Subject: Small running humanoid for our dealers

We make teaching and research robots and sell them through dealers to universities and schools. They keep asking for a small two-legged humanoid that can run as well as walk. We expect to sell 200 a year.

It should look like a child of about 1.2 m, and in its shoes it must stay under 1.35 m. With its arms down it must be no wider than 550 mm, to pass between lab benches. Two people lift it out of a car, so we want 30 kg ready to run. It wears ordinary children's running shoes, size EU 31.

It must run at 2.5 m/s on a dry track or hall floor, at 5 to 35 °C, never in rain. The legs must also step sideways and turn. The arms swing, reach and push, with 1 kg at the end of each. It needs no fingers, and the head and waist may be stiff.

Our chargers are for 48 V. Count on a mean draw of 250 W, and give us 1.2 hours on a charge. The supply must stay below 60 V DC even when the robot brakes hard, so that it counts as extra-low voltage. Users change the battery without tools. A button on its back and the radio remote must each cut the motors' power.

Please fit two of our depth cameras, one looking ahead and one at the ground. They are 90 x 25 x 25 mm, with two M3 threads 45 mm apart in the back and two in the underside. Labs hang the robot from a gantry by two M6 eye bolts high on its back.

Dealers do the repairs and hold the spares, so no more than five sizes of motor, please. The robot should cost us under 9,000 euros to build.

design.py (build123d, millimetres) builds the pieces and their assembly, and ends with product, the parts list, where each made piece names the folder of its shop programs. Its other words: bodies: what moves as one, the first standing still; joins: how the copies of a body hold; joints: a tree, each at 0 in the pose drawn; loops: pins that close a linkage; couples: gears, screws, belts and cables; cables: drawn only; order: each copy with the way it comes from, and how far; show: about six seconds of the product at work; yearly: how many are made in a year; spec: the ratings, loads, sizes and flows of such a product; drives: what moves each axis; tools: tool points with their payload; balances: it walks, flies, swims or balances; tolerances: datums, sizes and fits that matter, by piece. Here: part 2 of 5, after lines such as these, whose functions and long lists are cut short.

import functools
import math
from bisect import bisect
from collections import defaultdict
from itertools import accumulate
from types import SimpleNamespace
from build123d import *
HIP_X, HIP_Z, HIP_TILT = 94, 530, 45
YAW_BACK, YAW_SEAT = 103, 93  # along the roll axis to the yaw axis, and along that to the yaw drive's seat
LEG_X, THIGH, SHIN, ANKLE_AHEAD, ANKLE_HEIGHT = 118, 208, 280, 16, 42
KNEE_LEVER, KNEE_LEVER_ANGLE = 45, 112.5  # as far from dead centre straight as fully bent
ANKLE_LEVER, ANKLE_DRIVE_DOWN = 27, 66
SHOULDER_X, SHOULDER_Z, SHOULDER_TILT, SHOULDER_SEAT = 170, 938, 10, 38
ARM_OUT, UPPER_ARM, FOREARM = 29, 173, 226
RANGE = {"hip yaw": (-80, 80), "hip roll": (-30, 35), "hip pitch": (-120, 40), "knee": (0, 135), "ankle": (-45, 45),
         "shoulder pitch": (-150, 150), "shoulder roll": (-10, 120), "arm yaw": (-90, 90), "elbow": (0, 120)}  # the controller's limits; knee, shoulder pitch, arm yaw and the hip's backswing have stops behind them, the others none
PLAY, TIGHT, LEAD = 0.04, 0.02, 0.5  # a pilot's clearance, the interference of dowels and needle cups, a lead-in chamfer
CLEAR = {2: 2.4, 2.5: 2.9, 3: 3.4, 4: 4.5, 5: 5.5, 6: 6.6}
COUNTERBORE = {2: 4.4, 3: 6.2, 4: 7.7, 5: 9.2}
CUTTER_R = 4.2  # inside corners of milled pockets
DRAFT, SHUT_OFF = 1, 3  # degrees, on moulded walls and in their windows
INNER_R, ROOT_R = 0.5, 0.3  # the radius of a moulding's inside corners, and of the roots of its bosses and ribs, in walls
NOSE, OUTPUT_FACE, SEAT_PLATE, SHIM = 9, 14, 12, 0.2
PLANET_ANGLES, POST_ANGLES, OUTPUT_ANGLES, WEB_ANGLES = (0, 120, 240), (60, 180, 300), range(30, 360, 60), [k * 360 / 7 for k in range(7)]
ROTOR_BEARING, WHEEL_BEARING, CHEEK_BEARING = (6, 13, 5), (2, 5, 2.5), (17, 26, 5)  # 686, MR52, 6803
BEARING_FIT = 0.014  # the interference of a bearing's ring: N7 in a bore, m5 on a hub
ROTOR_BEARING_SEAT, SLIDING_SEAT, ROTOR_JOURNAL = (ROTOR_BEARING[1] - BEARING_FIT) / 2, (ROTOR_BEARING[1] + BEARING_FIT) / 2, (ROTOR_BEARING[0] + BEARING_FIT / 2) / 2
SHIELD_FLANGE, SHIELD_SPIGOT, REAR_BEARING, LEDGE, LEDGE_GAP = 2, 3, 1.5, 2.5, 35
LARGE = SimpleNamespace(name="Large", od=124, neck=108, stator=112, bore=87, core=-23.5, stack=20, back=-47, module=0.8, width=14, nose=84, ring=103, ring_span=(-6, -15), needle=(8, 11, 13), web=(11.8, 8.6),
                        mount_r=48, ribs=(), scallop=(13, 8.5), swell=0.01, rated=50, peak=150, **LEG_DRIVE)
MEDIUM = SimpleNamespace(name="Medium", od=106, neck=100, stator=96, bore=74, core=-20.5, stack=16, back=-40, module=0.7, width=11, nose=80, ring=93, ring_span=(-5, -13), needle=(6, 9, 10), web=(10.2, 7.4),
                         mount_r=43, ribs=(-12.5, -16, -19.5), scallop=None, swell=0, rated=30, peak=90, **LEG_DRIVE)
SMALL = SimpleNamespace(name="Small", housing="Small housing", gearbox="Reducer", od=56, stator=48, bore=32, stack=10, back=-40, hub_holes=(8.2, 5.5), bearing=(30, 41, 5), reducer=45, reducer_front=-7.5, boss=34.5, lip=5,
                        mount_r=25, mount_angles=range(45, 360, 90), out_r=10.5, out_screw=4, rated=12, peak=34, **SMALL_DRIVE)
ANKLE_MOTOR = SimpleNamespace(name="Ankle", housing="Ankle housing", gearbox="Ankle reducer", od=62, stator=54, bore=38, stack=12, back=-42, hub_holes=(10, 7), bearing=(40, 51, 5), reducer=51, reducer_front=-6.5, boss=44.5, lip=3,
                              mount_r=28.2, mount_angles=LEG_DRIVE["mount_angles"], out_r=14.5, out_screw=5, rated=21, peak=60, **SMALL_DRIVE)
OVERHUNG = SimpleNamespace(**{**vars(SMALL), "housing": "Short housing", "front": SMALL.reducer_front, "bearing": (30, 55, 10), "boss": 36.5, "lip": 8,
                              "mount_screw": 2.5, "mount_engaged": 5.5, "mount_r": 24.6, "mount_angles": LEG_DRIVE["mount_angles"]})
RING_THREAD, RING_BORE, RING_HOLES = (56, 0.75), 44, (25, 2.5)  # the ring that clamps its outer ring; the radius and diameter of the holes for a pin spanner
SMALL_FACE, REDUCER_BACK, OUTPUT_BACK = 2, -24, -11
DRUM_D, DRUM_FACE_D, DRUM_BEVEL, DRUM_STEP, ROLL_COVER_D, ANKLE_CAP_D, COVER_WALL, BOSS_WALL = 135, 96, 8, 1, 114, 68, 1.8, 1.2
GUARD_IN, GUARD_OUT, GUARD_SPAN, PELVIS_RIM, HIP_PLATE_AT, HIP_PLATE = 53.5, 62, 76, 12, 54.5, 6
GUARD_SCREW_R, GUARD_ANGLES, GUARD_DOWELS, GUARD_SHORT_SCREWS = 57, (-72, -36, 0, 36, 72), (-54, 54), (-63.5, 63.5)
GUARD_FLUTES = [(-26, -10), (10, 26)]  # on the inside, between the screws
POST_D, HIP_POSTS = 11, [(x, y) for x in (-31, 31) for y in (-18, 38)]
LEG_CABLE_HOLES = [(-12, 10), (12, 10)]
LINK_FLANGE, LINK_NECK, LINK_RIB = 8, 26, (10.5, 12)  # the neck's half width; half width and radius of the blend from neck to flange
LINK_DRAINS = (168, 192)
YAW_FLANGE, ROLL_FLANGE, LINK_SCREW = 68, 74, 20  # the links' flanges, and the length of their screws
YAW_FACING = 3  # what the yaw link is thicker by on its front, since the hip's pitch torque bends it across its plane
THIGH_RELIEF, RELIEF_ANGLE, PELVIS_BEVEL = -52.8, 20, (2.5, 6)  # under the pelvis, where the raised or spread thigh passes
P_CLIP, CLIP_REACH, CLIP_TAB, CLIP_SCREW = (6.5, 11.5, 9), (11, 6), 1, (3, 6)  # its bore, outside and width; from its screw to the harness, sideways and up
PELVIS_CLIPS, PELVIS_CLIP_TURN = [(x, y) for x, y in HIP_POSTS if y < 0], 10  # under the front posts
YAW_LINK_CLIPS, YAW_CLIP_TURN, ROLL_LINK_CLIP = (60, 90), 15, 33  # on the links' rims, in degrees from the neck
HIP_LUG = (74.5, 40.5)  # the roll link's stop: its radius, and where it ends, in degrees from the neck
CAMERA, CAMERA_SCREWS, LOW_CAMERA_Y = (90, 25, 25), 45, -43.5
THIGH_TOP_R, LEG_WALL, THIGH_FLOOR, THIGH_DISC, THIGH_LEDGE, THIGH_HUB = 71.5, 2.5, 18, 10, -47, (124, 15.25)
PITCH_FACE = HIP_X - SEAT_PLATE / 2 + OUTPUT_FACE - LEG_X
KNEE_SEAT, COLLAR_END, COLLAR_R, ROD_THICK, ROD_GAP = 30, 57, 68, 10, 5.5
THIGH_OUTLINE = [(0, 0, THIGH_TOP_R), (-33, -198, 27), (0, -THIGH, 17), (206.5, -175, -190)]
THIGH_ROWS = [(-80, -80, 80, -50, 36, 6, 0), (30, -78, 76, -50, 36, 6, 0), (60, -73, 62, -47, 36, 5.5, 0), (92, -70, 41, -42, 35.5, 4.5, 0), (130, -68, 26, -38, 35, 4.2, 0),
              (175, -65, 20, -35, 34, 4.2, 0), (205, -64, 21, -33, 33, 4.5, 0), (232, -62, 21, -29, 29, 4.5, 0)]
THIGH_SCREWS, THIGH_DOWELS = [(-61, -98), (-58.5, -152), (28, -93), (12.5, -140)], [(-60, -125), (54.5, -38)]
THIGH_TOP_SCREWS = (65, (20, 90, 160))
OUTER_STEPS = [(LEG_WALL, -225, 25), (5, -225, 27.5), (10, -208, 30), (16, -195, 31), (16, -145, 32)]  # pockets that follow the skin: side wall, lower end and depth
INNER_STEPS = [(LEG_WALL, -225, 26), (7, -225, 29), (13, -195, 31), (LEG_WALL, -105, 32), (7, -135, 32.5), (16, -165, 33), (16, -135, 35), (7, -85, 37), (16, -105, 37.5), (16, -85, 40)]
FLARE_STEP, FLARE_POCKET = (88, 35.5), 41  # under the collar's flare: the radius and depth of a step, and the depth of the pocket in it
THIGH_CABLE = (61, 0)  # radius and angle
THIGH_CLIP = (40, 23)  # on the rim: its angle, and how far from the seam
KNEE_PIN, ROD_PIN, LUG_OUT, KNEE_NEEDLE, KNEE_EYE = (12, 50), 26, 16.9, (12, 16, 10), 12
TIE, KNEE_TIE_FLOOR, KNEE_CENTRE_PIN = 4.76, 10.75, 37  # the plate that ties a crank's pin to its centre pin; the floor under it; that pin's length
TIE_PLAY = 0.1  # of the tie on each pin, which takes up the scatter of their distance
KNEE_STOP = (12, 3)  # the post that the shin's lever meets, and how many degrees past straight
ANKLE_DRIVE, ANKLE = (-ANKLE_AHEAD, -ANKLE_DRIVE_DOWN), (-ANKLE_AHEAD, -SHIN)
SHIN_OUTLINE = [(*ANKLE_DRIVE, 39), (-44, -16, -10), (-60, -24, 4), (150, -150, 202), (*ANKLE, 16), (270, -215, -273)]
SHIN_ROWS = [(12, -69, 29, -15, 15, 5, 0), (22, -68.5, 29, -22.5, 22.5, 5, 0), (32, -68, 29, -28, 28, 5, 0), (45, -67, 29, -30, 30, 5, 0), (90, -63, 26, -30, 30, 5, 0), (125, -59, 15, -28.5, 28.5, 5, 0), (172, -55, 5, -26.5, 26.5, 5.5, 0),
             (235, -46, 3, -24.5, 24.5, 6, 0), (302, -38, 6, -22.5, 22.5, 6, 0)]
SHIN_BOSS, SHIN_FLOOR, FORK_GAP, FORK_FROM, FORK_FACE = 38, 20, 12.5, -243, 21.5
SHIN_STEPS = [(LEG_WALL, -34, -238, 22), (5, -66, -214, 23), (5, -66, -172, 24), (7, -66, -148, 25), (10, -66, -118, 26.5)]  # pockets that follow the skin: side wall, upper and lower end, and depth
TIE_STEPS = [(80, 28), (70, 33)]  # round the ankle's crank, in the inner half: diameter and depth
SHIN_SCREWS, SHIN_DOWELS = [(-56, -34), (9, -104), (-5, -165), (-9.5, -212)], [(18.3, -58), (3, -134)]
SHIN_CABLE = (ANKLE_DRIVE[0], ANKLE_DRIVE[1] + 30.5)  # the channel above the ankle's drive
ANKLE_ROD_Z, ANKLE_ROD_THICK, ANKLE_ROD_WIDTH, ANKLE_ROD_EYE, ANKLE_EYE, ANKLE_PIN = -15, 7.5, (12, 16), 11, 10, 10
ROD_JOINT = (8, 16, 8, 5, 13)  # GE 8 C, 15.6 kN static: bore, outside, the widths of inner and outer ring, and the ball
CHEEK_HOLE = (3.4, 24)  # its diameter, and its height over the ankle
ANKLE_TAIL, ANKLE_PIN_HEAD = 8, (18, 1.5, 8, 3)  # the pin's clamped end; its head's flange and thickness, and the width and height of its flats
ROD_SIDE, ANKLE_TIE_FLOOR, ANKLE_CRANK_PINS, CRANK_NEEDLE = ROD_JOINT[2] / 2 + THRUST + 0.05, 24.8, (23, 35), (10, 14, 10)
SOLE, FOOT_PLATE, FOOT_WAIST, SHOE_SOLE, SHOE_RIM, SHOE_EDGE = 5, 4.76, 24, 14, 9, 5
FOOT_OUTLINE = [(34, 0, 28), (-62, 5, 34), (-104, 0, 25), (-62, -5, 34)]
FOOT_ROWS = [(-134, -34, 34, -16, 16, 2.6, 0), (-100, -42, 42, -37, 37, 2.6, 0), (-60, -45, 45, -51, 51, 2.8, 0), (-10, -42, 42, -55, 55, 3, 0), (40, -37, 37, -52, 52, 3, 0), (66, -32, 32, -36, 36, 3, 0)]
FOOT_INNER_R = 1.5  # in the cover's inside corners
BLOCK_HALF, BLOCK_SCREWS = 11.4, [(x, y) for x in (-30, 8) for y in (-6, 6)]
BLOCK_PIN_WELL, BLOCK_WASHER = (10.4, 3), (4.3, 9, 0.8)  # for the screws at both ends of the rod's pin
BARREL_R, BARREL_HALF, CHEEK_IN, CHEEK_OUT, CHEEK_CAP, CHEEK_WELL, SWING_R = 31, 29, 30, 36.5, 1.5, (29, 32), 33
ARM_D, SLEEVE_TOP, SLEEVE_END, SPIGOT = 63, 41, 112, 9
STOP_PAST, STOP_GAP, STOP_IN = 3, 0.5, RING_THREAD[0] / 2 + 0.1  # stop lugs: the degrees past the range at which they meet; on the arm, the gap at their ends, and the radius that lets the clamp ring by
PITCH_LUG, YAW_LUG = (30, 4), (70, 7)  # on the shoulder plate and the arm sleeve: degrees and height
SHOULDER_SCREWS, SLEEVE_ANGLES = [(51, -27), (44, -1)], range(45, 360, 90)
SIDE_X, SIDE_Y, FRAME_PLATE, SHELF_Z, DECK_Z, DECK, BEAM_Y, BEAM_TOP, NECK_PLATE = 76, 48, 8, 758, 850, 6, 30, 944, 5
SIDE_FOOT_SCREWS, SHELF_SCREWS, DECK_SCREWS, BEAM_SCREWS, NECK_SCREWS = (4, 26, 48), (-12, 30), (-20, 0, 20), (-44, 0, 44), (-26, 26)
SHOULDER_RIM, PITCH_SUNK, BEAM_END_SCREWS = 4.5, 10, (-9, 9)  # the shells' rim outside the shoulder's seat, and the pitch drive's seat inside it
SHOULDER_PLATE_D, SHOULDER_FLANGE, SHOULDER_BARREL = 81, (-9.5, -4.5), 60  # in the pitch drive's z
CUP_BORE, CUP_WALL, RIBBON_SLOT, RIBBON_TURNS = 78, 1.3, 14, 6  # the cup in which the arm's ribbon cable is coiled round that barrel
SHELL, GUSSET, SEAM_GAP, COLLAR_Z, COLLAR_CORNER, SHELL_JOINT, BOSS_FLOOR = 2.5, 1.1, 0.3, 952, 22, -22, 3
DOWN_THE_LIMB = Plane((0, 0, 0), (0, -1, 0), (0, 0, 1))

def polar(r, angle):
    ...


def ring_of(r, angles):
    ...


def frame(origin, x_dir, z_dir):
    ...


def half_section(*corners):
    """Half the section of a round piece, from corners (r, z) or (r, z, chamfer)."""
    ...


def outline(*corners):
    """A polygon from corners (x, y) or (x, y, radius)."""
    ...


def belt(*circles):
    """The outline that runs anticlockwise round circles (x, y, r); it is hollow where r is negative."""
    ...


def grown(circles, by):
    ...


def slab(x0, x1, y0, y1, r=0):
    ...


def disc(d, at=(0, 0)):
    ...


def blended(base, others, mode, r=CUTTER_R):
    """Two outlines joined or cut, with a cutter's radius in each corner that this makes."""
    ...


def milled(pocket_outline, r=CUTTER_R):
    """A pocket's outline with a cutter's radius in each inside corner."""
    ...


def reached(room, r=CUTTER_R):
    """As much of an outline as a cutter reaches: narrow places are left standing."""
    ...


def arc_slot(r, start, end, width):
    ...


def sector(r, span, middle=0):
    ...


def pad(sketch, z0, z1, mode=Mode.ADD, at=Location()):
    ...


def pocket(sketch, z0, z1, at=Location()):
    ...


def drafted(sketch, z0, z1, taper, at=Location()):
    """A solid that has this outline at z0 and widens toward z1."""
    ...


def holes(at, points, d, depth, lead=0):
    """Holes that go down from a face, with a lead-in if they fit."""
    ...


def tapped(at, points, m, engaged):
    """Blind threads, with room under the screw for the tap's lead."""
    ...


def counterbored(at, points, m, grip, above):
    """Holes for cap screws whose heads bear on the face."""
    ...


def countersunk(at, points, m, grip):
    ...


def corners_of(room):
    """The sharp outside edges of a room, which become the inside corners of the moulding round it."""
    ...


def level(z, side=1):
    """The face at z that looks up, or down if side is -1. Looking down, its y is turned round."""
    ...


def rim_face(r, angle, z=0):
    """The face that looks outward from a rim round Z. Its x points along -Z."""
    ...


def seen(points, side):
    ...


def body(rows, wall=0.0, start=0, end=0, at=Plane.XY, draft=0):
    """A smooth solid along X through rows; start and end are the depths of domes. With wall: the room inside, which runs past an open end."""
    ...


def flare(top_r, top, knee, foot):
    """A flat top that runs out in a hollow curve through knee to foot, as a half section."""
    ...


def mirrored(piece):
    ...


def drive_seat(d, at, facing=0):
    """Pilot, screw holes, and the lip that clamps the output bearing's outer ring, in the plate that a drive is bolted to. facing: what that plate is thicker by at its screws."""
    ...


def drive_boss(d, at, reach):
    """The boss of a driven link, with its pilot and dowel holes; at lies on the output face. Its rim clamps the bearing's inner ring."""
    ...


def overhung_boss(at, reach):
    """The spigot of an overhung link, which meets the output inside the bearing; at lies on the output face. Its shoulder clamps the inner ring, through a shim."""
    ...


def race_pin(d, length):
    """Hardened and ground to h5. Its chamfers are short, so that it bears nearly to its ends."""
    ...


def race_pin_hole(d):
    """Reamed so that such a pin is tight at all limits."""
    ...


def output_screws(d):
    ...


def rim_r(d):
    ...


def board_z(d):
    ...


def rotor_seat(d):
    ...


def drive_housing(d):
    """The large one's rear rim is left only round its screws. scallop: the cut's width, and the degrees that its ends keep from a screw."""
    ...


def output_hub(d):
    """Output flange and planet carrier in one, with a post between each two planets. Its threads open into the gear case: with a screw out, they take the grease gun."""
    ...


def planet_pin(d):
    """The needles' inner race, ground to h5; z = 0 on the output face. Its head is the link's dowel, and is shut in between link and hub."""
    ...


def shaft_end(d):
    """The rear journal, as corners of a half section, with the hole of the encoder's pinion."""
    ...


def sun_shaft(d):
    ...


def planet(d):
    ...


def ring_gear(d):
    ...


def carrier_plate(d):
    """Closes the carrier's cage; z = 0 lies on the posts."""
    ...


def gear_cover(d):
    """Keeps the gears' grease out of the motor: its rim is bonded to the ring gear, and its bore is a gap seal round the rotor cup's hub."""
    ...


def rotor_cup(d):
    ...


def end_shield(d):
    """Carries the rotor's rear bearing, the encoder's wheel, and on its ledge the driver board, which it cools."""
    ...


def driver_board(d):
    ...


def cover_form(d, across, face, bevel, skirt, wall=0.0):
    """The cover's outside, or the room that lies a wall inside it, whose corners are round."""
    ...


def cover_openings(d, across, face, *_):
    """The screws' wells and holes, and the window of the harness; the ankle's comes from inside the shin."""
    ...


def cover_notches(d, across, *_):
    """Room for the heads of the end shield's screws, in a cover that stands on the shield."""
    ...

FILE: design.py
def drive_cover(d, *sizes):
    """A cup over the driver board. sizes: across its skirt, across its face, the bevel's height, and the skirt's z."""
    seat, boss, skirt = d.back - SHIELD_FLANGE, COUNTERBORE[d.cover_screw] + 2 * BOSS_WALL, sizes[-1]
    boss_outline = disc(boss, (rim_r(d), 0)) if sizes[0] == DRUM_D else belt((rim_r(d), 0, boss / 2), (sizes[0], 0, boss / 2))  # in the narrow covers, the screws' bosses run out into the skirt
    with BuildPart() as room:
        add(cover_form(d, *sizes, COVER_WALL))
        for angle in d.cover_angles:
            add(drafted(boss_outline, seat, d.back - d.cover_depth - 1, DRAFT, Rot(0, 0, angle)), mode=Mode.SUBTRACT)
        fillet([edge for edge in corners_of(room.part) if edge.bounding_box().min.Z < skirt - 0.01], ROOT_R * COVER_WALL)
        add(drafted(disc(d.board_d + 1.3), board_z(d) - d.board_t - 0.3, seat, DRAFT))
    with BuildPart() as part:
        add(cover_form(d, *sizes))
        add(room.part, mode=Mode.SUBTRACT)
        add([cover_openings(d, *sizes), *cover_notches(d, *sizes)], mode=Mode.SUBTRACT)
    return part.part


def stator(d):
    """Frameless motor: the wound stack with its end turns."""
    r, bore, back = (d.stator - PLAY) / 2, d.bore / 2, d.core - d.stack
    turns = r - (2 if d.small else 3)
    with BuildPart() as part:
        revolve(half_section((bore, d.core), (bore + 0.5, d.core), (bore + 0.5, d.core + d.winding, 0.8), (turns, d.core + d.winding, 0.8), (turns, d.core), (r, d.core, LEAD), (r, back), (turns, back),
                             (turns, back - d.winding, 0.8), (bore + 0.5, back - d.winding, 0.8), (bore + 0.5, back), (bore, back)), Axis.Z)
    return part.part


def tube(bore, across, z0, z1, edge=0.3):
    with BuildPart() as part:
        revolve(half_section((bore / 2, z0, edge), (across / 2, z0, edge), (across / 2, z1, edge), (bore / 2, z1, edge)), Axis.Z)
    return part.part


def magnet_ring(d):
    return tube(rotor_seat(d), d.bore - 1, d.core - d.stack, d.core, LEAD)


def bearing_ring(size, outer):
    bore, across, width = size
    split = (bore + across) / 2
    return tube(split + 0.1, across, 0, width) if outer else tube(bore, split, 0, width)


def ball_ring(size, outer, split):
    (bore, across, width), gap = size, 0.02 * outer
    land, ridge, rim, half = split / 2 - 0.1 + gap, split / 2 + 0.1 + gap, (across if outer else bore) / 2, width / 4 + gap
    with BuildPart() as part:
        revolve(half_section((land, 0), (land, width / 2 - half), (ridge, width / 2 - half), (ridge, width / 2 + half), (land, width / 2 + half), (land, width), (rim, width, 0.2), (rim, 0, 0.2)), Axis.Z)
    return part.part


def needle_bearing(size):
    return tube(size[0] + PLAY, size[1], -size[2] / 2, size[2] / 2)


def rod_joint_ring(outer):
    bore, across, wide, narrow, ball = ROD_JOINT
    with BuildPart() as part:
        if outer:
            add(tube(bore + 2, across, -narrow / 2, narrow / 2))
            Sphere((ball + PLAY) / 2, mode=Mode.SUBTRACT)
        else:
            add(tube(bore + TIGHT / 2, across, -wide / 2, wide / 2))
            Sphere(ball / 2, mode=Mode.INTERSECT)
    return part.part


def needle_cage(size):
    return tube(size[0] + PLAY, size[1] - PLAY, -size[2] / 2, size[2] / 2)


def make_large_housing():
    return drive_housing(LARGE)


def make_large_output_hub():
    return output_hub(LARGE)


def make_large_sun_shaft():
    return sun_shaft(LARGE)


def make_large_planet():
    return planet(LARGE)


def make_large_planet_pin():
    return planet_pin(LARGE)


def make_large_ring_gear():
    return ring_gear(LARGE)


def make_large_carrier_plate():
    return carrier_plate(LARGE)


def make_large_gear_cover():
    return gear_cover(LARGE)


def make_large_rotor_cup():
    return rotor_cup(LARGE)


def make_large_end_shield():
    return end_shield(LARGE)


def make_medium_housing():
    return drive_housing(MEDIUM)


def make_medium_output_hub():
    return output_hub(MEDIUM)


def make_medium_sun_shaft():
    return sun_shaft(MEDIUM)


def make_medium_planet():
    return planet(MEDIUM)


def make_medium_planet_pin():
    return planet_pin(MEDIUM)


def make_medium_ring_gear():
    return ring_gear(MEDIUM)


def make_medium_carrier_plate():
    return carrier_plate(MEDIUM)


def make_medium_gear_cover():
    return gear_cover(MEDIUM)


def make_medium_rotor_cup():
    return rotor_cup(MEDIUM)


def make_medium_end_shield():
    return end_shield(MEDIUM)


def make_leg_driver_board():
    return driver_board(LARGE)


PITCH_DRUM = (LARGE, DRUM_D, DRUM_FACE_D, DRUM_BEVEL, -0.5)
KNEE_DRUM = (LARGE, DRUM_D, DRUM_FACE_D, DRUM_BEVEL, KNEE_SEAT - COLLAR_END + 2)
ROLL_DRUM = (MEDIUM, ROLL_COVER_D, ROLL_COVER_D - 8, 3, -0.5)
YAW_COVER = (MEDIUM, MEDIUM.od, MEDIUM.od - 4, 2, MEDIUM.back - SHIELD_FLANGE)
SMALL_LID = (SMALL, SMALL.od - 0.2, SMALL.od - 3, 1, SMALL.back - SHIELD_FLANGE)
ANKLE_CAP = (ANKLE_MOTOR, ANKLE_CAP_D, ANKLE_CAP_D - 8, 3, ANKLE_MOTOR.lip - SHIN_BOSS - 0.3)


def make_pitch_drum():
    return drive_cover(*PITCH_DRUM)


def make_knee_drum():
    return drive_cover(*KNEE_DRUM)


def make_roll_drum():
    return drive_cover(*ROLL_DRUM)


def make_yaw_cover():
    return drive_cover(*YAW_COVER)


def make_small_lid():
    return drive_cover(*SMALL_LID)


def make_ankle_cap():
    return drive_cover(*ANKLE_CAP)


def make_harness_duct():
    r, drum = DRUM_D / 2, cover_form(*PITCH_DRUM)
    with BuildPart() as part:
        pad(belt((*polar(r - 7, -40), 11), (20, 0, r - 11), (*polar(r - 7, 40), 11)), -29, -52)
        add(drum, mode=Mode.SUBTRACT)
    return part.part


# ======== Arm and ankle drives

def small_housing(d):
    """Thin round the reducer, which is bonded in. With a nose, it holds the output bearing too."""
    seat, lip, r, bore, waist = (d.bearing[1] - BEARING_FIT) / 2, d.boss / 2 + 1.25, (d.od - PLAY) / 2, d.reducer / 2 + PLAY, d.stator / 2 + 1.75
    nose = [(bore, d.front, 0.3)] if d.front else [(bore, d.reducer_front), (lip, d.reducer_front), (lip, -d.bearing[2]), (seat, -d.bearing[2]), (seat, 0, LEAD)]
    thin = d.reducer / 2 + 1.7
    with BuildPart() as part:
        revolve(half_section(*nose, (r, d.front, LEAD), (r, d.front - 9.5), (thin, d.front - 13), (thin, d.core + 4), (waist, d.core + 1.5), (waist, d.back + 10), (r, d.back + 7), (r, d.back),
                             (d.stator / 2, d.back, 0.3), (d.stator / 2, d.core), (bore, d.core)), Axis.Z)
        tapped(level(d.front), ring_of(d.mount_r, d.mount_angles), d.mount_screw, d.mount_engaged)
        tapped(level(d.back, -1), ring_of(rim_r(d), [*d.cover_angles, *d.shield_angles]), d.cover_screw, 5)
    return part.part


def make_small_housing():
    return small_housing(SMALL)


def make_short_housing():
    return small_housing(OVERHUNG)


def make_ankle_housing():
    return small_housing(ANKLE_MOTOR)


def rotor_shaft(d):
    r, width, collar, hub = ROTOR_JOURNAL, ROTOR_BEARING[2], 3.75, (rotor_seat(d) - PLAY) / 2
    with BuildPart() as part:
        revolve(half_section((0, -12.5), (r, -12.5, 0.3), (r, REDUCER_BACK), (collar, REDUCER_BACK), (collar, d.core + 1), (hub + 1, d.core + 1), (hub + 1, d.core), (hub, d.core), (hub, d.core - 6, LEAD),
                             (collar, d.core - 6), (collar, d.back + REAR_BEARING + width), *shaft_end(d)), Axis.Z)
        holes(level(d.core + 1), ring_of(d.hub_holes[0], OUTPUT_ANGLES), d.hub_holes[1], 7)
        pocket(slab(r - 0.6, r + 1, -r, r), -12, -18)  # the flat that drives the reducer's sun
    return part.part


def make_small_rotor_shaft():
    return rotor_shaft(SMALL)


def make_ankle_rotor_shaft():
    return rotor_shaft(ANKLE_MOTOR)


def make_small_end_shield():
    return end_shield(SMALL)


def make_ankle_end_shield():
    return end_shield(ANKLE_MOTOR)


CLAMP_RING = OVERHUNG.lip - OVERHUNG.bearing[2] / 2


def make_clamp_ring():
    """Screwed down on the outer ring of an overhung bearing, with threadlocker."""
    r, (holes_r, hole) = RING_THREAD[0] / 2, RING_HOLES
    with BuildPart() as part:
        revolve(half_section((RING_BORE / 2, 0), (r, 0, 0.4), (r, CLAMP_RING), (RING_BORE / 2, CLAMP_RING)), Axis.Z)
        holes(level(CLAMP_RING), ring_of(holes_r, (90, 270)), hole, CLAMP_RING)
    return part.part


def trunnion_blank():
    d, (bore, _, width) = SMALL, CHEEK_BEARING
    seat, end, pilot, r, journal = d.back - SHIELD_FLANGE, d.back - d.cover_depth, (d.board_d + 1 + PLAY) / 2, d.od / 2 - 0.1, (bore - TIGHT) / 2
    with BuildPart() as part:
        revolve(half_section((pilot, seat, 0.3), (r, seat), (r, end, LEAD), (journal, end), (journal, end - 1 - width, LEAD), (journal - 2.5, end - 1 - width), (journal - 2.5, end + 3), (pilot, end + 3)), Axis.Z)
    return part.part


def make_trunnion_lid():
    """The lid of a drive in a fork, piloted on the end shield's ledge. The idle cheek's bearing runs on its journal."""
    d, well = SMALL, 2.5
    seat, end, notch = d.back - SHIELD_FLANGE, d.back - d.cover_depth, belt((rim_r(d) - 2, 0, well), (d.od, 0, well))
    with BuildPart() as part:
        add(trunnion_blank())
        pocket(slab(-d.od, -11, -17.5, 17.5, 3), seat - 3, end)
        for angle in d.cover_angles:
            pocket(notch, seat - d.cover_floor, end, Rot(0, 0, angle))
        for angle in d.shield_angles:
            pocket(notch, seat, seat - d.cover_screw - 0.3, Rot(0, 0, angle))
        holes(level(seat), ring_of(rim_r(d), d.cover_angles), d.cover_screw + 0.2, d.cover_floor)
    return part.part


def make_small_driver_board():
    return driver_board(SMALL)


def reducer_case(d):
    """The rotor's front bearing slides into its input bore, H7, and the end shield's wave washer holds it against the shoulder."""
    r, seat, width, recess = d.reducer / 2, SLIDING_SEAT, ROTOR_BEARING[2], d.boss / 2 + 0.25
    with BuildPart() as part:
        revolve(half_section((recess, d.reducer_front), (r, d.reducer_front, LEAD), (r, REDUCER_BACK), (seat, REDUCER_BACK), (seat, REDUCER_BACK + width), (5.1, REDUCER_BACK + width), (5.1, OUTPUT_BACK - 0.1),
                             (recess, OUTPUT_BACK - 0.1)), Axis.Z)
    return part.part


def reducer_output(d):
    r = (d.bearing[0] + BEARING_FIT) / 2
    with BuildPart() as part:
        revolve(half_section((0, SMALL_FACE), (r, SMALL_FACE, LEAD), (r, -d.bearing[2]), (d.boss / 2, -d.bearing[2]), (d.boss / 2, OUTPUT_BACK), (0, OUTPUT_BACK)), Axis.Z)
        holes(level(SMALL_FACE), output_screws(d), d.out_screw, 9)
    return part.part


def make_reducer_sun():
    r = ROTOR_BEARING[0] / 2
    with BuildPart() as part:
        pad(disc(10), -11.5, -17.5)
        pocket(disc(2 * r + PLAY) - slab(r - 0.55, r + 1, -r, r), -12, -18)
    return part.part


# ======== Hips. Pelvis, guards and hip plate: z = 0 on the yaw drives' seat in the pelvis and on the underside of the others, Z up the drives' axes, Y toward the back

def guard_screws(angles=GUARD_ANGLES):
    return [(side * (HIP_X + x), y) for side in (1, -1) for x, y in ring_of(GUARD_SCREW_R, angles)]


def yaw_seat(side):
    return frame((side * HIP_X, 0, 0), (side, 0, 0), (0, 0, -1))


def side_plate_screws():
    return [(side * (SIDE_X + FRAME_PLATE / 2), y) for side in (1, -1) for y in SIDE_FOOT_SCREWS]


def clip_thread(at, points=((0, 0),)):
    """The thread for a P-clip's screw: its face, points, size and the length engaged."""
    m, length = CLIP_SCREW
    return at, points, m, length - CLIP_TAB


def make_pelvis():
    with BuildPart() as part:
        pad(blended(slab(-HIP_X, HIP_X, -38, 48), [disc(2 * GUARD_OUT, (x, 0)) for x in (HIP_X, -HIP_X)], Mode.ADD, 30), -SEAT_PLATE, PELVIS_RIM)
        underside = part.faces().sort_by()[0]
        chamfer(underside.edges(), *PELVIS_BEVEL, reference=underside)
        for side in (1, -1):
            pocket(disc(2 * GUARD_IN, (side * HIP_X, 0)), 0, PELVIS_RIM)
            drive_seat(MEDIUM, yaw_seat(side))
            pocket(arc_slot(GUARD_IN, -48, 228, 9), -SEAT_PLATE, -3.5, Pos(side * HIP_X, 0))
        pocket(slab(-160, 160, -10, 40), 0, 20, Pos(0, THIGH_RELIEF, -SEAT_PLATE) * Rot(90 + RELIEF_ANGLE, 0, 0))
        standing = [disc(2 * GUARD_OUT - 3, (x, 0)) for x in (HIP_X, -HIP_X)] + [belt((x, y, POST_D / 2), (2 * x, y, POST_D / 2)) for x, y in HIP_POSTS]
        pocket(reached(slab(-HIP_X, HIP_X, -35, 45) - standing), -SEAT_PLATE + 3, PELVIS_RIM)
        holes(level(0), LEG_CABLE_HOLES, 16, SEAT_PLATE)
        tapped(level(PELVIS_RIM), guard_screws() + HIP_POSTS, 4, 11.5)
        tapped(*clip_thread(level(-SEAT_PLATE, -1), seen(PELVIS_CLIPS, -1)))
    return part.part


def make_hip_guard():
    r = (GUARD_IN + GUARD_OUT) / 2
    with BuildPart() as part:
        pad(arc_slot(r, -GUARD_SPAN, GUARD_SPAN, GUARD_OUT - GUARD_IN), 0, HIP_PLATE_AT - PELVIS_RIM)
        holes(level(HIP_PLATE_AT - PELVIS_RIM), ring_of(GUARD_SCREW_R, GUARD_ANGLES), CLEAR[4], HIP_PLATE_AT)
        holes(level(HIP_PLATE_AT - PELVIS_RIM), ring_of(GUARD_SCREW_R, GUARD_DOWELS), 3 - TIGHT, 7, 0.3)
        tapped(level(HIP_PLATE_AT - PELVIS_RIM), ring_of(GUARD_SCREW_R, GUARD_SHORT_SCREWS), 3, 6)
        for start, end in GUARD_FLUTES:
            pocket(arc_slot(GUARD_IN - 0.5, start, end, 13), 0, HIP_PLATE_AT)
    return part.part

def make_hip_post():
    with BuildPart() as part:
        add(pin(POST_D, HIP_PLATE_AT - PELVIS_RIM, 0.3))
        holes(level(0, -1), [(0, 0)], CLEAR[4], HIP_PLATE_AT)
    return part.part


def make_hip_plate():
    with BuildPart() as part:
        pad(blended(slab(-HIP_X, HIP_X, -56, 48), [disc(2 * GUARD_OUT, (x, 0)) for x in (HIP_X, -HIP_X)], Mode.ADD, 20), 0, HIP_PLATE)
        pocket(slab(-24, 24, -34, 42, 7), 0, HIP_PLATE)
        for side in (1, -1):
            pocket(slab(side * 38, side * 73, -44, 42, 7), 0, HIP_PLATE)
            pocket(slab(side * 88, side * 110, -36, 44, 7), 0, HIP_PLATE)
            pocket(milled(disc(2 * GUARD_IN - 6, (side * HIP_X, 0)) & slab(side * 114, side * 160, -60, 60), 7), 0, HIP_PLATE / 2)
        countersunk(level(HIP_PLATE), guard_screws() + HIP_POSTS, 4, HIP_PLATE)
        countersunk(level(HIP_PLATE), guard_screws(GUARD_SHORT_SCREWS), 3, HIP_PLATE)
        holes(level(0, -1), guard_screws(GUARD_DOWELS), 3.03, HIP_PLATE, 0.3)
        countersunk(level(0, -1), seen(side_plate_screws(), -1), 4, HIP_PLATE)
        countersunk(level(HIP_PLATE), [(x * CAMERA_SCREWS / 2, LOW_CAMERA_Y) for x in (1, -1)], 3, HIP_PLATE)
    return part.part


def link_flange(reach):
    """The output face that a hip link is bolted to."""
    return frame((reach, 0, 0), (0, 1, 0), (-1, 0, 0))


def link_drains(ring_r):
    """The faces on a ring's rim, opposite its neck, from which holes drain the groove."""
    return [Rot(0, 0, angle) * frame((ring_r, 0, 0), (0, 1, 0), (1, 0, 0)) for angle in LINK_DRAINS]


def link_threads(ring_r, angles):
    """For the harness's clips, on both sides of the neck, since one link serves both legs."""
    return [clip_thread(rim_face(ring_r, side * angle)) for angle in angles for side in (1, -1)]


def hip_lugs():
    """What the thigh's ledge meets behind, before it reaches the harness's clip: one for each leg."""
    (r, end), swing = HIP_LUG, RANGE["hip pitch"][1] + STOP_PAST
    lug = sector(r, 90 - end, -(90 + end) / 2) & Rot(0, 0, swing - HIP_TILT) * slab(0, 80, THIGH_LEDGE, 80)
    with BuildSketch() as sketch:
        add(lug)
        mirror(about=Plane.XZ)
    return sketch.faces()


def hip_link(ring_r, carried, reach, flange_d, groove, clip_threads, facing=0, lugs=()):
    """A ring that carries the next drive, edge on to a round flange, into which its neck is blended between the screws."""
    at, neck, root, half, (rib, r) = link_flange(reach), LINK_NECK, reach - LINK_FLANGE, SEAT_PLATE / 2, LINK_RIB
    with BuildPart() as blend:
        pad(blended(slab(root - r, root + 1, -rib, rib), [slab(root, root + 2, -neck, neck)], Mode.ADD), -half - r, half + r)
        for side, radius in ((1, r - facing), (-1, r)):
            pocket(disc(2 * radius, (root - radius, side * (half + r))), -neck, neck, Plane.XZ.location)
    with BuildPart() as part:
        ring = blended(disc(2 * ring_r), [slab(0, root + 1, -neck, neck)], Mode.ADD, 14)
        if lugs:
            ring = blended(ring, lugs, Mode.ADD)
        pad(blended(ring, [slab(root, root + 2, -neck - 5, neck + 5)], Mode.ADD), -half, half + facing)
        if facing:
            holes(level(half + facing), [(0, 0)], ROLL_FLANGE + 1.5, facing)
            for side in (1, -1):  # the way in for the flange's screws
                pocket(slab(root - LINK_SCREW - 2.5, root, side * (rib + 2), side * ring_r, CUTTER_R), half, half + facing)
        add(blend.part)
        pad(disc(flange_d), 0, LINK_FLANGE, at=at)
        drive_boss(MEDIUM, at, 1)
        countersunk(at * level(LINK_FLANGE), output_screws(MEDIUM), MEDIUM.out_screw, LINK_FLANGE)
        drive_seat(carried, level(-half), facing)
        pocket(arc_slot(ring_r - LEG_WALL - groove / 2, 100, 260, groove), -half, half - 3)  # only the half away from the neck is lightened
        for rim in link_drains(ring_r) if carried is LARGE else ():
            holes(rim, [(0, 0)], CLEAR[3], 2 * LEG_WALL)
        for row in clip_threads:
            tapped(*row)
    return part.part


YAW_REACH, ROLL_REACH, YAW_RING, ROLL_RING = YAW_SEAT - OUTPUT_FACE, YAW_BACK + SEAT_PLATE / 2 - OUTPUT_FACE, ROLL_COVER_D / 2, DRUM_D / 2 + 0.5
YAW_LINK_THREADS, ROLL_LINK_THREADS = link_threads(YAW_RING, YAW_LINK_CLIPS), link_threads(ROLL_RING, [ROLL_LINK_CLIP])


def make_yaw_link():
    return hip_link(YAW_RING, MEDIUM, YAW_REACH, YAW_FLANGE, 2 * CUTTER_R, YAW_LINK_THREADS, YAW_FACING)


def make_roll_link():
    return hip_link(ROLL_RING, LARGE, ROLL_REACH, ROLL_FLANGE, 12, ROLL_LINK_THREADS, lugs=hip_lugs())


# ======== Thigh

@functools.cache
def thigh_skin():
    with BuildPart() as part:
        add(body(THIGH_ROWS, at=DOWN_THE_LIMB))
        revolve(flare(COLLAR_R + 2, COLLAR_END, (88, 41), (135, 24)), Axis.Z)
        pad(belt(*THIGH_OUTLINE), -60, 60, Mode.INTERSECT)
    return part.part


@functools.cache
def thigh_room():
    """The room of crank and rod, open at the knee."""
    bosses = [disc(11, p) for p in THIGH_SCREWS] + [disc(9, p) for p in THIGH_DOWELS + ring_of(*THIGH_TOP_SCREWS)]
    return blended(belt(*grown(THIGH_OUTLINE, -LEG_WALL)), bosses, Mode.SUBTRACT) + outline((-70, -198), (-70, -240), (30, -240), (30, -155), (-5, -155), (-5, -198))


def knee_stop():
    """The post, in each half, that the shin's lever meets before the linkage nears its dead centre."""
    d, past = KNEE_STOP
    x, y = polar(KNEE_LEVER, KNEE_LEVER_ANGLE - past - 2 * math.degrees(math.asin((KNEE_EYE + d / 2) / (2 * KNEE_LEVER))))
    return disc(d, (x, y - THIGH))


def thigh_step(wall, end, hip):
    """A pocket under the skin, from what is left standing round the hip down to end."""
    bosses = [disc(11, p) for p in THIGH_SCREWS] + [disc(9, p) for p in THIGH_DOWELS] + [knee_stop(), disc(30, (0, -THIGH))]
    return reached(belt(*grown(THIGH_OUTLINE, -wall)) - hip - slab(-80, 80, -240, end) - bosses)


def thigh_disc():
    return disc(2 * THIGH_TOP_R + 6) + slab(-80, 80, -50, 80)


def thigh_clip_face(side):
    angle, z = THIGH_CLIP
    return rim_face(THIGH_TOP_R, side * angle, z)


@functools.cache
def make_left_thigh_outer():
    with BuildPart() as part:
        add(thigh_skin())
        pocket(slab(-80, 80, -240, 80), -61, 0)
        pocket(thigh_room(), -1, THIGH_FLOOR)
        pad(knee_stop(), ROD_GAP, THIGH_FLOOR)
        for start, end in ((THIGH_CLIP[0] + 10, 78), (102, 148), (172, 313), (337, 368)):
            pocket(arc_slot(THIGH_CABLE[0], start, end, 13), 0, KNEE_SEAT - 3.5)
        for angle in LARGE.mount_angles:
            pocket(arc_slot(LARGE.mount_r + 4, angle + 14, angle + 31, 14), 0, KNEE_SEAT - 3.5)  # between the knee drive's screws
        for wall, end, depth in OUTER_STEPS:
            pocket(thigh_step(wall, end, disc(2 * THIGH_TOP_R)), 0, depth)
        pocket(thigh_step(LEG_WALL, -225, disc(2 * THIGH_TOP_R) + (disc(2 * THIGH + 60) - disc(2 * FLARE_STEP[0]))), 0, FLARE_STEP[1])
        pocket(arc_slot(THIGH_TOP_R + 6, 232, 286, 11), 0, FLARE_POCKET)
        holes(level(COLLAR_END + 1), [(0, 0)], 2 * COLLAR_R, COLLAR_END + 1 - KNEE_SEAT)
        drive_seat(LARGE, level(KNEE_SEAT, -1))
        holes(level(KNEE_SEAT), ring_of(*THIGH_TOP_SCREWS), CLEAR[3], KNEE_SEAT)
        pocket(arc_slot(THIGH_CABLE[0], THIGH_CABLE[1] - 6, THIGH_CABLE[1] + 6, 9), 0, KNEE_SEAT)  # the ankle lead's plug passes here
        tapped(level(0, -1), seen(THIGH_SCREWS, -1), 4, 9)
        tapped(*clip_thread(thigh_clip_face(1)))
        holes(level(0, -1), seen(THIGH_DOWELS, -1), 4 - TIGHT, 7, 0.3)
        holes(level(THIGH_FLOOR, -1), [(0, THIGH)], race_pin_hole(KNEE_PIN[0]), KNEE_PIN[1] / 2 - THIGH_FLOOR, LEAD)
    return part.part


@functools.cache
def make_left_thigh_inner():
    at = level(PITCH_FACE)
    with BuildPart() as part:
        add(thigh_skin())
        pocket(slab(-80, 80, -240, 80), 0, 61)
        pocket(disc(2 * THIGH_TOP_R + 1) + slab(-80, 80, THIGH_LEDGE, 80), -61, -THIGH_DISC)
        pad(disc(THIGH_HUB[0]), -THIGH_HUB[1], -THIGH_DISC)
        pocket(thigh_room(), -ROD_GAP, 1)
        pocket(milled(thigh_room() - thigh_disc()), -THIGH_FLOOR, 0)
        pad(knee_stop(), -ROD_GAP, -THIGH_FLOOR)
        for wall, end, depth in INNER_STEPS:
            pocket(thigh_step(wall, end, thigh_disc() + disc(2 * THIGH_TOP_R + 8)), -depth, 0)
        drive_boss(LARGE, at, -THIGH_DISC - PITCH_FACE)
        pocket(disc(2 * (KNEE_LEVER + KNEE_EYE + 1)), -KNEE_TIE_FLOOR, 0)
        pad(disc(KNEE_NEEDLE[1] + 8), PITCH_FACE, -KNEE_TIE_FLOOR - KNEE_NEEDLE[2] - 3)  # the blind seat of the crank's second bearing, in the well of the pitch drive's hub, which it shuts
        holes(level(-KNEE_TIE_FLOOR), [(0, 0)], KNEE_NEEDLE[1] - TIGHT, KNEE_NEEDLE[2] + 1.5, LEAD)
        countersunk(level(-KNEE_TIE_FLOOR), output_screws(LARGE), LARGE.out_screw, -KNEE_TIE_FLOOR - PITCH_FACE)
        tapped(level(0), ring_of(*THIGH_TOP_SCREWS), 3, 5)
        counterbored(level(-21, -1), seen(THIGH_SCREWS, -1), 4, 21, 30)
        holes(level(0), THIGH_DOWELS, 4.03, 7, 0.3)
        holes(level(-THIGH_FLOOR), [(0, -THIGH)], KNEE_PIN[0] + TIGHT, KNEE_PIN[1] / 2 - THIGH_FLOOR + 0.5, LEAD)
    return part.part


def make_right_thigh_outer():
    return mirrored(make_left_thigh_outer())


def make_right_thigh_inner():
    return mirrored(make_left_thigh_inner())


KNEE_CRANK = KNEE_SEAT - OUTPUT_FACE - ROD_GAP


def make_knee_crank():
    with BuildPart() as part:
        pad(belt((0, 0, LARGE.bearing[0] / 2 + 3), (KNEE_LEVER, 0, KNEE_EYE)), 0, KNEE_CRANK)
        drive_boss(LARGE, Location(), 1)
        countersunk(level(KNEE_CRANK), output_screws(LARGE), LARGE.out_screw, KNEE_CRANK)
        holes(level(KNEE_CRANK), [(0, 0), (KNEE_LEVER, 0)], race_pin_hole(KNEE_PIN[0]), KNEE_CRANK, LEAD)
    return part.part


def crank_tie(lever, eye, centre_pin, crank_pin):
    """Puts the crank pin in double shear, and takes its load to the centre pin's bearing. It goes on when the crank is on its drive, so it slides on by hand."""
    with BuildPart() as part:
        pad(belt((0, 0, centre_pin), (lever, 0, eye)), 0, TIE)
        for x, d in ((0, centre_pin), (lever, crank_pin)):
            holes(level(TIE), [(x, 0)], d + TIE_PLAY, TIE)
    return part.part


def make_knee_tie():
    return crank_tie(KNEE_LEVER, KNEE_EYE, KNEE_PIN[0], KNEE_PIN[0])


def make_knee_pin():
    return race_pin(*KNEE_PIN)


def make_knee_rod_pin():
    return race_pin(KNEE_PIN[0], ROD_PIN)


def make_knee_centre_pin():
    return race_pin(KNEE_PIN[0], KNEE_CENTRE_PIN)


def rod_outline(length, eye, first, last):
    """Two eyes, and a shank that is first wide at the one and last at the other."""
    return blended(outline((0, -first / 2), (length, -last / 2), (length, last / 2), (0, first / 2)), [disc(2 * eye), disc(2 * eye, (length, 0))], Mode.ADD, 20)


def make_knee_rod():
    with BuildPart() as part:
        pad(rod_outline(THIGH, KNEE_EYE, 14, 14), -ROD_THICK / 2, ROD_THICK / 2)
        holes(level(ROD_THICK / 2), [(0, 0), (THIGH, 0)], KNEE_NEEDLE[1] - TIGHT, ROD_THICK, LEAD)
    return part.part


# ======== Shin and foot

@functools.cache
def shin_skin():
    with BuildPart() as boss:
        revolve(flare(ANKLE_CAP_D / 2, SHIN_BOSS, (44, 30), (68, 20)), Axis.Z)
        mirror(about=Plane.XY)
    with BuildPart() as part:
        add(body(SHIN_ROWS, at=DOWN_THE_LIMB))
        add(Pos(*ANKLE_DRIVE) * boss.part)
        pad(belt(*SHIN_OUTLINE), -45, 45, Mode.INTERSECT)
    return part.part


def shin_half(side):
    """What the outer (1) and the inner half (-1) share: knee lug with lever, the rod's slot, the ankle fork."""
    lever, seam = polar(KNEE_LEVER, KNEE_LEVER_ANGLE), level(0, -side)
    lug = belt((0, 0, 15), (*lever, KNEE_EYE), (-22, -36, 8), (2, -42, 8))
    slot = outline((-126, 0), (-126, -SHIN_FLOOR - 1), (-135, -SHIN_FLOOR - 1), (-235, -FORK_GAP), (-250, -FORK_GAP), (-250, FORK_GAP), (-235, FORK_GAP), (-150, 0))
    with BuildPart() as part:
        add(shin_skin())
        pocket(slab(-80, 40, -310, 0), 0, -side * 46)
        pad(blended(belt(*SHIN_OUTLINE), [lug], Mode.ADD, 7) - belt(*SHIN_OUTLINE), side * ROD_GAP, side * LUG_OUT)
        pocket(slab(-60, 20, -310, FORK_FROM), 0, side * FORK_GAP)
        pocket(slot, -70, -26, Plane.YZ.location)
        holes(level(side * LUG_OUT, side), [(0, 0)], KNEE_NEEDLE[1] - TIGHT, LUG_OUT, LEAD)
        holes(level(side * ROD_GAP, -side), seen([lever], -side), race_pin_hole(KNEE_PIN[0]) if side > 0 else KNEE_PIN[0] + TIGHT, ROD_PIN / 2 - ROD_GAP + 0.2, LEAD)
        holes(level(side * ROD_GAP, -side), seen([lever], -side), 6.2, LUG_OUT)  # vents the pin's seat, and takes a drift
        holes(level(side * 30, side), seen([ANKLE], side), 21, 30 - FORK_FACE)
        holes(level(side * FORK_FACE, side), seen([ANKLE], side), ANKLE_PIN if side > 0 else ANKLE_TAIL, FORK_FACE, LEAD)
        holes(seam, seen(SHIN_DOWELS, -side), 4 - side * TIGHT, 7, 0.3)
        pocket(belt((SHIN_CABLE[0], -22, CUTTER_R), (*SHIN_CABLE, CUTTER_R)), -2.5, 4)
        holes(level(side * 30, side), seen([(ANKLE[0], ANKLE[1] + CHEEK_HOLE[1])], side), CHEEK_HOLE[0], 30)
    return part.part


def shin_step(wall, start, end, standing):
    """A pocket under the skin, from start down to end, round what is left standing there."""
    bosses = [disc(11, p) for p in SHIN_SCREWS] + [disc(9, p) for p in SHIN_DOWELS]
    with BuildSketch() as room:
        add(belt(*SHIN_OUTLINE))
        offset(amount=-wall)
    return reached((room.sketch & slab(-80, 40, end, start)) - standing - bosses)


@functools.cache
def make_left_shin_outer():
    with BuildPart() as part:
        add(shin_half(1))
        for *step, depth in SHIN_STEPS:
            pocket(shin_step(*step, disc(ANKLE_MOTOR.od + 4, ANKLE_DRIVE) + slab(-80, -16, -41, 0) + slab(-36, 40, -66, 0) + slab(0, 40, -104, 0)), 0, depth)
        holes(level(SHIN_BOSS), [ANKLE_DRIVE], ANKLE_MOTOR.od, SHIN_BOSS - ANKLE_MOTOR.lip, LEAD)
        drive_seat(ANKLE_MOTOR, Pos(*ANKLE_DRIVE) * level(ANKLE_MOTOR.lip, -1))
        tapped(level(0, -1), seen(SHIN_SCREWS, -1), 4, 9)
        pocket(belt((*ANKLE_DRIVE, CUTTER_R), (*SHIN_CABLE, CUTTER_R)), 0, SHIN_BOSS)  # open to the drive's bore, so that the lead is laid in with its plug on
    return part.part


@functools.cache
def make_left_shin_inner():
    boss = disc(CRANK_NEEDLE[1] + 7, ANKLE_DRIVE)
    with BuildPart() as part:
        add(shin_half(-1))
        for *step, depth in SHIN_STEPS:
            pocket(shin_step(*step, boss), 0, -depth)
        pocket(disc(57), 0, -ANKLE_TIE_FLOOR, Pos(*ANKLE_DRIVE))
        for across, depth in TIE_STEPS:  # room for the tie's swing
            pocket(shin_step(LEG_WALL, -36, FORK_FROM, slab(-80, 40, -310, 0) - disc(across, ANKLE_DRIVE) + boss), 0, -depth)
        pocket(disc(57, ANKLE_DRIVE) - boss, 0, LEG_WALL - SHIN_BOSS)
        holes(level(-ANKLE_TIE_FLOOR), [ANKLE_DRIVE], CRANK_NEEDLE[1] - TIGHT, CRANK_NEEDLE[2] + 1.7, LEAD)  # the crank's second bearing
        counterbored(level(-11, -1), seen(SHIN_SCREWS, -1), 4, 11, 30)
    return part.part


def make_right_shin_outer():
    return mirrored(make_left_shin_outer())


def make_right_shin_inner():
    return mirrored(make_left_shin_inner())


ANKLE_CRANK, CRANK_GRIP = ANKLE_MOTOR.lip - SMALL_FACE - ANKLE_ROD_Z - ROD_SIDE, 6


def make_ankle_crank():
    d = ANKLE_MOTOR
    with BuildPart() as part:
        pad(belt((0, 0, d.boss / 2), (ANKLE_LEVER, 0, ANKLE_EYE)), d.lip - 1, ANKLE_CRANK)
        drive_boss(d, Location(), d.lip)
        counterbored(level(CRANK_GRIP), output_screws(d), d.out_screw, CRANK_GRIP, ANKLE_CRANK)
        for x, across in ((0, CRANK_NEEDLE[0]), (ANKLE_LEVER, ROD_JOINT[0])):
            holes(level(ANKLE_CRANK), [(x, 0)], race_pin_hole(across), ANKLE_CRANK, LEAD)
    return part.part


def make_ankle_tie():
    return crank_tie(ANKLE_LEVER, ANKLE_EYE, CRANK_NEEDLE[0], ROD_JOINT[0])


def make_ankle_crank_pin():
    return race_pin(ROD_JOINT[0], ANKLE_CRANK_PINS[0])


def make_ankle_centre_pin():
    return race_pin(CRANK_NEEDLE[0], ANKLE_CRANK_PINS[1])


ANKLE_ROD = SHIN - ANKLE_DRIVE_DOWN
ANKLE_ROD_EYES = [(0, 0, ANKLE_ROD_Z), (ANKLE_ROD, 0, 0)]


def make_ankle_rod():
    """Cranked from the inner side of the shin to the middle of the foot. A spherical bearing in each eye, pressed to a shoulder, lets it flex without binding."""
    half, bends, (_, across, _, narrow, _) = ANKLE_ROD_THICK / 2, (54, 174), ROD_JOINT
    line = [(-15, ANKLE_ROD_Z), (bends[0], ANKLE_ROD_Z, 80), (bends[1], 0, 80), (ANKLE_ROD + 15, 0)]
    with BuildPart() as part:
        pad(rod_outline(ANKLE_ROD, ANKLE_ROD_EYE, *ANKLE_ROD_WIDTH), -25, 10)
        pad(outline(*[(x, z - half, *r) for x, z, *r in line], *[(x, z + half, *r) for x, z, *r in line[::-1]]), -15, 15, Mode.INTERSECT, Plane.XZ.location)
        for x, y, z in ANKLE_ROD_EYES:
            holes(level(z + half), [(x, y)], across - TIGHT, half + narrow / 2, LEAD)
            holes(level(z + half), [(x, y)], across - 2, ANKLE_ROD_THICK)
    return part.part


BLOCK_BASE = SOLE + FOOT_PLATE - ANKLE_HEIGHT
BLOCK_FOOT = frame((0, BLOCK_BASE, 0), (1, 0, 0), (0, -1, 0))
BLOCK_PIN = 2 * (BLOCK_HALF - BLOCK_PIN_WELL[1]) - 0.2
SLOT_PIN = polar(ANKLE_LEVER, 180 - RANGE["ankle"][1])  # the rod's pin, seen along the slot's floor
EYE_FLOOR = round(SLOT_PIN[1] - ANKLE_ROD_EYE - 0.5, 1)


def make_ankle_block():
    """Origin on the ankle axis, X back, Y up."""
    with BuildPart() as part:
        pad(belt((0, 0, 12), (-ANKLE_LEVER, 0, ANKLE_EYE), (-35, BLOCK_BASE + 2, 2), (13, BLOCK_BASE + 2, 2)), -BLOCK_HALF, BLOCK_HALF)
        slope = Rot(0, 0, RANGE["ankle"][1])
        pocket(slab(-60, 30, EYE_FLOOR + 1.8, 50), -ROD_SIDE, ROD_SIDE, slope)
        pocket(slab(SLOT_PIN[0] - 9, SLOT_PIN[0] + 9, -ROD_SIDE, ROD_SIDE, CUTTER_R), EYE_FLOOR, SLOT_PIN[1], slope * Rot(-90, 0, 0))  # room for the rod's eye
        holes(level(BLOCK_HALF), [(0, 0)], ANKLE_PIN + 2 - TIGHT, 2 * BLOCK_HALF, LEAD)
        for side in (1, -1):
            holes(level(side * BLOCK_HALF, side), [(-ANKLE_LEVER, 0)], *BLOCK_PIN_WELL)
        holes(level(BLOCK_HALF - BLOCK_PIN_WELL[1]), [(-ANKLE_LEVER, 0)], race_pin_hole(ROD_JOINT[0]), 2 * BLOCK_HALF, 0.3)
        holes(level(BLOCK_HALF), [(-11, -21)], 15.5, 2 * BLOCK_HALF)
        tapped(BLOCK_FOOT, BLOCK_SCREWS, 4, 7.5)
    return part.part


def make_ankle_block_pin():
    """The rod's lower pin, threaded right through for a screw at each end."""
    with BuildPart() as part:
        add(race_pin(ROD_JOINT[0], BLOCK_PIN))
        holes(level(BLOCK_PIN), [(0, 0)], 4, BLOCK_PIN)
    return part.part


def ankle_pin_blank():
    """Its screw draws the shoulder against the inner cheek, so that the pin stays fast in the fork."""
    r, tail, (head, flange, _, flats), shoulder, end = (ANKLE_PIN - PLAY) / 2, (ANKLE_TAIL - PLAY) / 2, ANKLE_PIN_HEAD, -FORK_FACE - FORK_GAP, 0.5 - 2 * FORK_FACE
    with BuildPart() as part:
        revolve(half_section((0, flange + flats), (head / 2, flange + flats, LEAD), (head / 2, 0.2), (r, 0.2), (r, shoulder, 0.2), (tail, shoulder), (tail, end, LEAD), (0, end)), Axis.Z)
        tapped(level(end, -1), [(0, 0)], 5, 9)
    return part.part


def make_ankle_pin():
    head, flange, across, flats = ANKLE_PIN_HEAD
    with BuildPart() as part:
        add(ankle_pin_blank())
        for side in (1, -1):
            pocket(slab(side * across / 2, side * head, -head, head), flange, flange + flats)
    return part.part


def make_ankle_bush():
    with BuildPart() as part:
        revolve(half_section((ANKLE_PIN / 2, 1), (9, 1), (9, 0), (ANKLE_PIN / 2 + 1, 0), (ANKLE_PIN / 2 + 1, -9, 0.3), (ANKLE_PIN / 2, -9)), Axis.Z)
    return part.part


def make_foot_plate():
    with BuildPart() as part:
        pad(belt(*grown(FOOT_OUTLINE, -SHELL - 0.3)), 0, FOOT_PLATE)
        holes(level(FOOT_PLATE), [(-106, 0), (36, 0)], 28, FOOT_PLATE)
        countersunk(level(0, -1), BLOCK_SCREWS, 4, FOOT_PLATE)
    return part.part


def make_sole():
    with BuildPart() as part:
        pad(belt(*FOOT_OUTLINE), 0, SOLE)
    return part.part


def foot_form(wall):
    """Toe cap and heel, with the saddle between them in which the shin swings."""
    saddle = outline((-62 - wall, 60), (-38 - wall, FOOT_WAIST - wall, 8 + wall), (24 + wall, FOOT_WAIST - wall, 8 + wall), (40 + wall, 60))
    with BuildPart() as part:
        add(body(FOOT_ROWS, wall))
        add(drafted(belt(*grown(FOOT_OUTLINE, -wall)), SOLE - bool(wall), 60, -DRAFT), mode=Mode.INTERSECT)
        pocket(saddle, -50, 50, Plane.XZ.location)
    return part.part


def block_window():
    return drafted(slab(-39, 16.5, -BLOCK_HALF - 1.6, BLOCK_HALF + 1.6, 1), FOOT_WAIST - 5, 60, SHUT_OFF)


def make_foot_cover():
    outside, inside = foot_form(0), foot_form(SHELL)
    inside = inside.fillet(FOOT_INNER_R, [edge for edge in corners_of(inside) if edge.bounding_box().max.Z > SOLE])
    with BuildPart() as part:
        add(outside)
        add(inside, mode=Mode.SUBTRACT)
        add(block_window(), mode=Mode.SUBTRACT)
    return part.part


def make_shoe():
    """A child's running shoe, size EU 31."""
    rows = [(-139, -38, 38, -30, 39, 3, -4), (-92, -43, 43, -40, 50, 3.1, -4), (-62, -45, 45, -45, 62, 3.3, -4), (-10, -42, 42, -45, 68, 3.6, -4), (71, -37, 37, -45, 72, 4, -4)]
    collar = outline((-60, 80), (-50, 52, 10), (18, 44, 30), (52, 66, 10), (80, 66), (80, 80))
    with BuildPart() as inside:
        add(body(FOOT_ROWS, -1))
        pad(belt(*grown(FOOT_OUTLINE, 0.2)), 0, 70, Mode.INTERSECT)
    with BuildPart() as sole:
        pad(belt(*grown(FOOT_OUTLINE, SHOE_RIM)), -SHOE_SOLE, 7)
        fillet(sole.edges().filter_by(Plane.XY), SHOE_EDGE)
    with BuildPart() as part:
        add(body(rows, start=27, end=28))
        pad(belt(*grown(FOOT_OUTLINE, SHOE_RIM - 1)), 1, 80, Mode.INTERSECT)
        pocket(collar, -60, 60, Plane.XZ.location)
        for x, z in ((-98, 47), (-88, 52), (-78, 56), (-68, 60)):  # laces
            pad(belt((x - 1, z - 3, 3), (x, z, 2.5)), -17, 17, at=Plane.XZ.location)
        add(sole.part)
        add(inside.part, mode=Mode.SUBTRACT)
        pocket(belt((34, 0, 24), (-28, 0, 29)), 20, 80)
    return part.part


# ======== Arm

FORK_SEAT = BARREL_HALF - SMALL.lip
FORK_FACE_Z = FORK_SEAT + SMALL_FACE
PITCH_BOSS, PITCH_GRIP = frame((SMALL_FACE - PITCH_SUNK - SHOULDER_SEAT, 0, 0), (0, 0, 1), (1, 0, 0)), 8
PITCH_LUG_TOP = OVERHUNG.lip + PITCH_LUG[1]
CUP_TOP = PITCH_LUG_TOP + STOP_GAP + 1.5  # the link's face, in the pitch drive's z
SHOULDER_FACE = SHOULDER_SEAT + PITCH_SUNK - CUP_TOP
ELBOW_TOP, ELBOW_GRIP = UPPER_ARM - SLEEVE_END - 1, 10

ELBOW_FACE = UPPER_ARM - SLEEVE_END + OVERHUNG.lip - SMALL_FACE
ELBOW_BOSS = frame((0, 0, ELBOW_FACE), (1, 0, 0), (0, 0, -1))
ELBOW_AXIS = frame((0, 0, 0), (1, 0, 0), (0, -1, 0))
ELBOW_SLOT = SMALL.od / 2 - 2
MOUTH_FLOOR = UPPER_ARM - SLEEVE_END - YAW_LUG[1] - STOP_GAP


def between_stops(axis):
    low, high = RANGE[axis]
    return high - low + 2 * STOP_PAST


def pitch_finger():
    """The shoulder link's boss, with the finger that meets the plate's lug before the ribbon is wound tight."""
    return blended(disc(OVERHUNG.boss), [sector(SHOULDER_BARREL / 2, 360 - between_stops("shoulder pitch") - PITCH_LUG[0])], Mode.ADD)


def make_shoulder_link():
    """A cradle for the roll drive, open toward the arm; X lies on the pitch axis."""
    with BuildPart() as part:
        pad(belt((0, 0, BARREL_R), (-SHOULDER_FACE - 2, 18, 3), (-SHOULDER_FACE - 2, -20, 3)) & slab(-SHOULDER_FACE, 40, -40, 40), -BARREL_HALF, BARREL_HALF)
        holes(level(-BARREL_HALF, -1), [(0, 0)], SMALL.od, BARREL_HALF + FORK_SEAT)
        pocket(slab(-9, 40, -40, 40), -BARREL_HALF, FORK_SEAT - 4)
        overhung_boss(PITCH_BOSS, CUP_TOP - SMALL_FACE + 1)
        pad(pitch_finger(), OVERHUNG.lip + STOP_GAP, CUP_TOP, at=PITCH_BOSS * level(-SMALL_FACE))
        counterbored(PITCH_BOSS * level(PITCH_GRIP), output_screws(SMALL), SMALL.out_screw, PITCH_GRIP, 15.5)
        drive_seat(SMALL, level(FORK_SEAT))
    return part.part


def make_cable_cup():
    """Turns with the shoulder link and closes the shells' opening. The ribbon coils in it like a clock spring, and leaves by its window. In the pitch drive's coordinates."""
    r, floor, skirt, well, over_lug = CUP_BORE / 2, OVERHUNG.lip + 1, SHOULDER_FLANGE[1] + 0.8, SHOULDER_BARREL / 2 + 0.4, PITCH_LUG_TOP + STOP_GAP
    with BuildPart() as part:
        revolve(half_section((0, over_lug), (well, over_lug), (well, floor), (r, floor), (r, skirt), (r + CUP_WALL, skirt), (r + CUP_WALL, CUP_TOP, LEAD), (0, CUP_TOP)), Axis.Z)
        with BuildSketch(mode=Mode.PRIVATE) as keyhole:
            add(pitch_finger(), rotation=90)
            offset(amount=0.15)
        pocket(keyhole.sketch, over_lug, CUP_TOP)
        pocket(slab(0.7 - r, 5.7 - r, -RIBBON_SLOT / 2, RIBBON_SLOT / 2, 1.5), floor, CUP_TOP)
    return part.part


def fork_cheek(driven):
    """The well under a cheek's cap, with boss and screw holes on the driven side and a bearing's seat on the idle one."""
    if driven:
        drive_boss(SMALL, level(FORK_FACE_Z), CHEEK_IN - FORK_FACE_Z + 1)
        holes(level(CHEEK_OUT), [(0, 0)], CHEEK_WELL[0], CHEEK_OUT - CHEEK_WELL[1])
        holes(level(CHEEK_WELL[1]), output_screws(SMALL), CLEAR[SMALL.out_screw], CHEEK_WELL[1] - FORK_FACE_Z)
    else:
        holes(level(-CHEEK_OUT, -1), [(0, 0)], CHEEK_WELL[0], 0.5)
        holes(level(-CHEEK_IN), [(0, 0)], CHEEK_BEARING[1] - 2.5, CHEEK_OUT - CHEEK_IN)
        holes(level(-CHEEK_IN), [(0, 0)], CHEEK_BEARING[1] - BEARING_FIT, CHEEK_BEARING[2], 0.3)


def sleeve_screws():
    """Faces on the sleeve's skin, in the sleeve's own coordinates: its top at z = 0."""
    return [Pos(0, 0, -SPIGOT / 2 - 0.5) * Rot(0, 0, a) * Pos(ARM_D / 2, 0, 0) * Rot(0, 90, 0) for a in SLEEVE_ANGLES]


SLEEVE_AT = frame((ARM_OUT, -SLEEVE_TOP, 0), (1, 0, 0), (0, 1, 0))
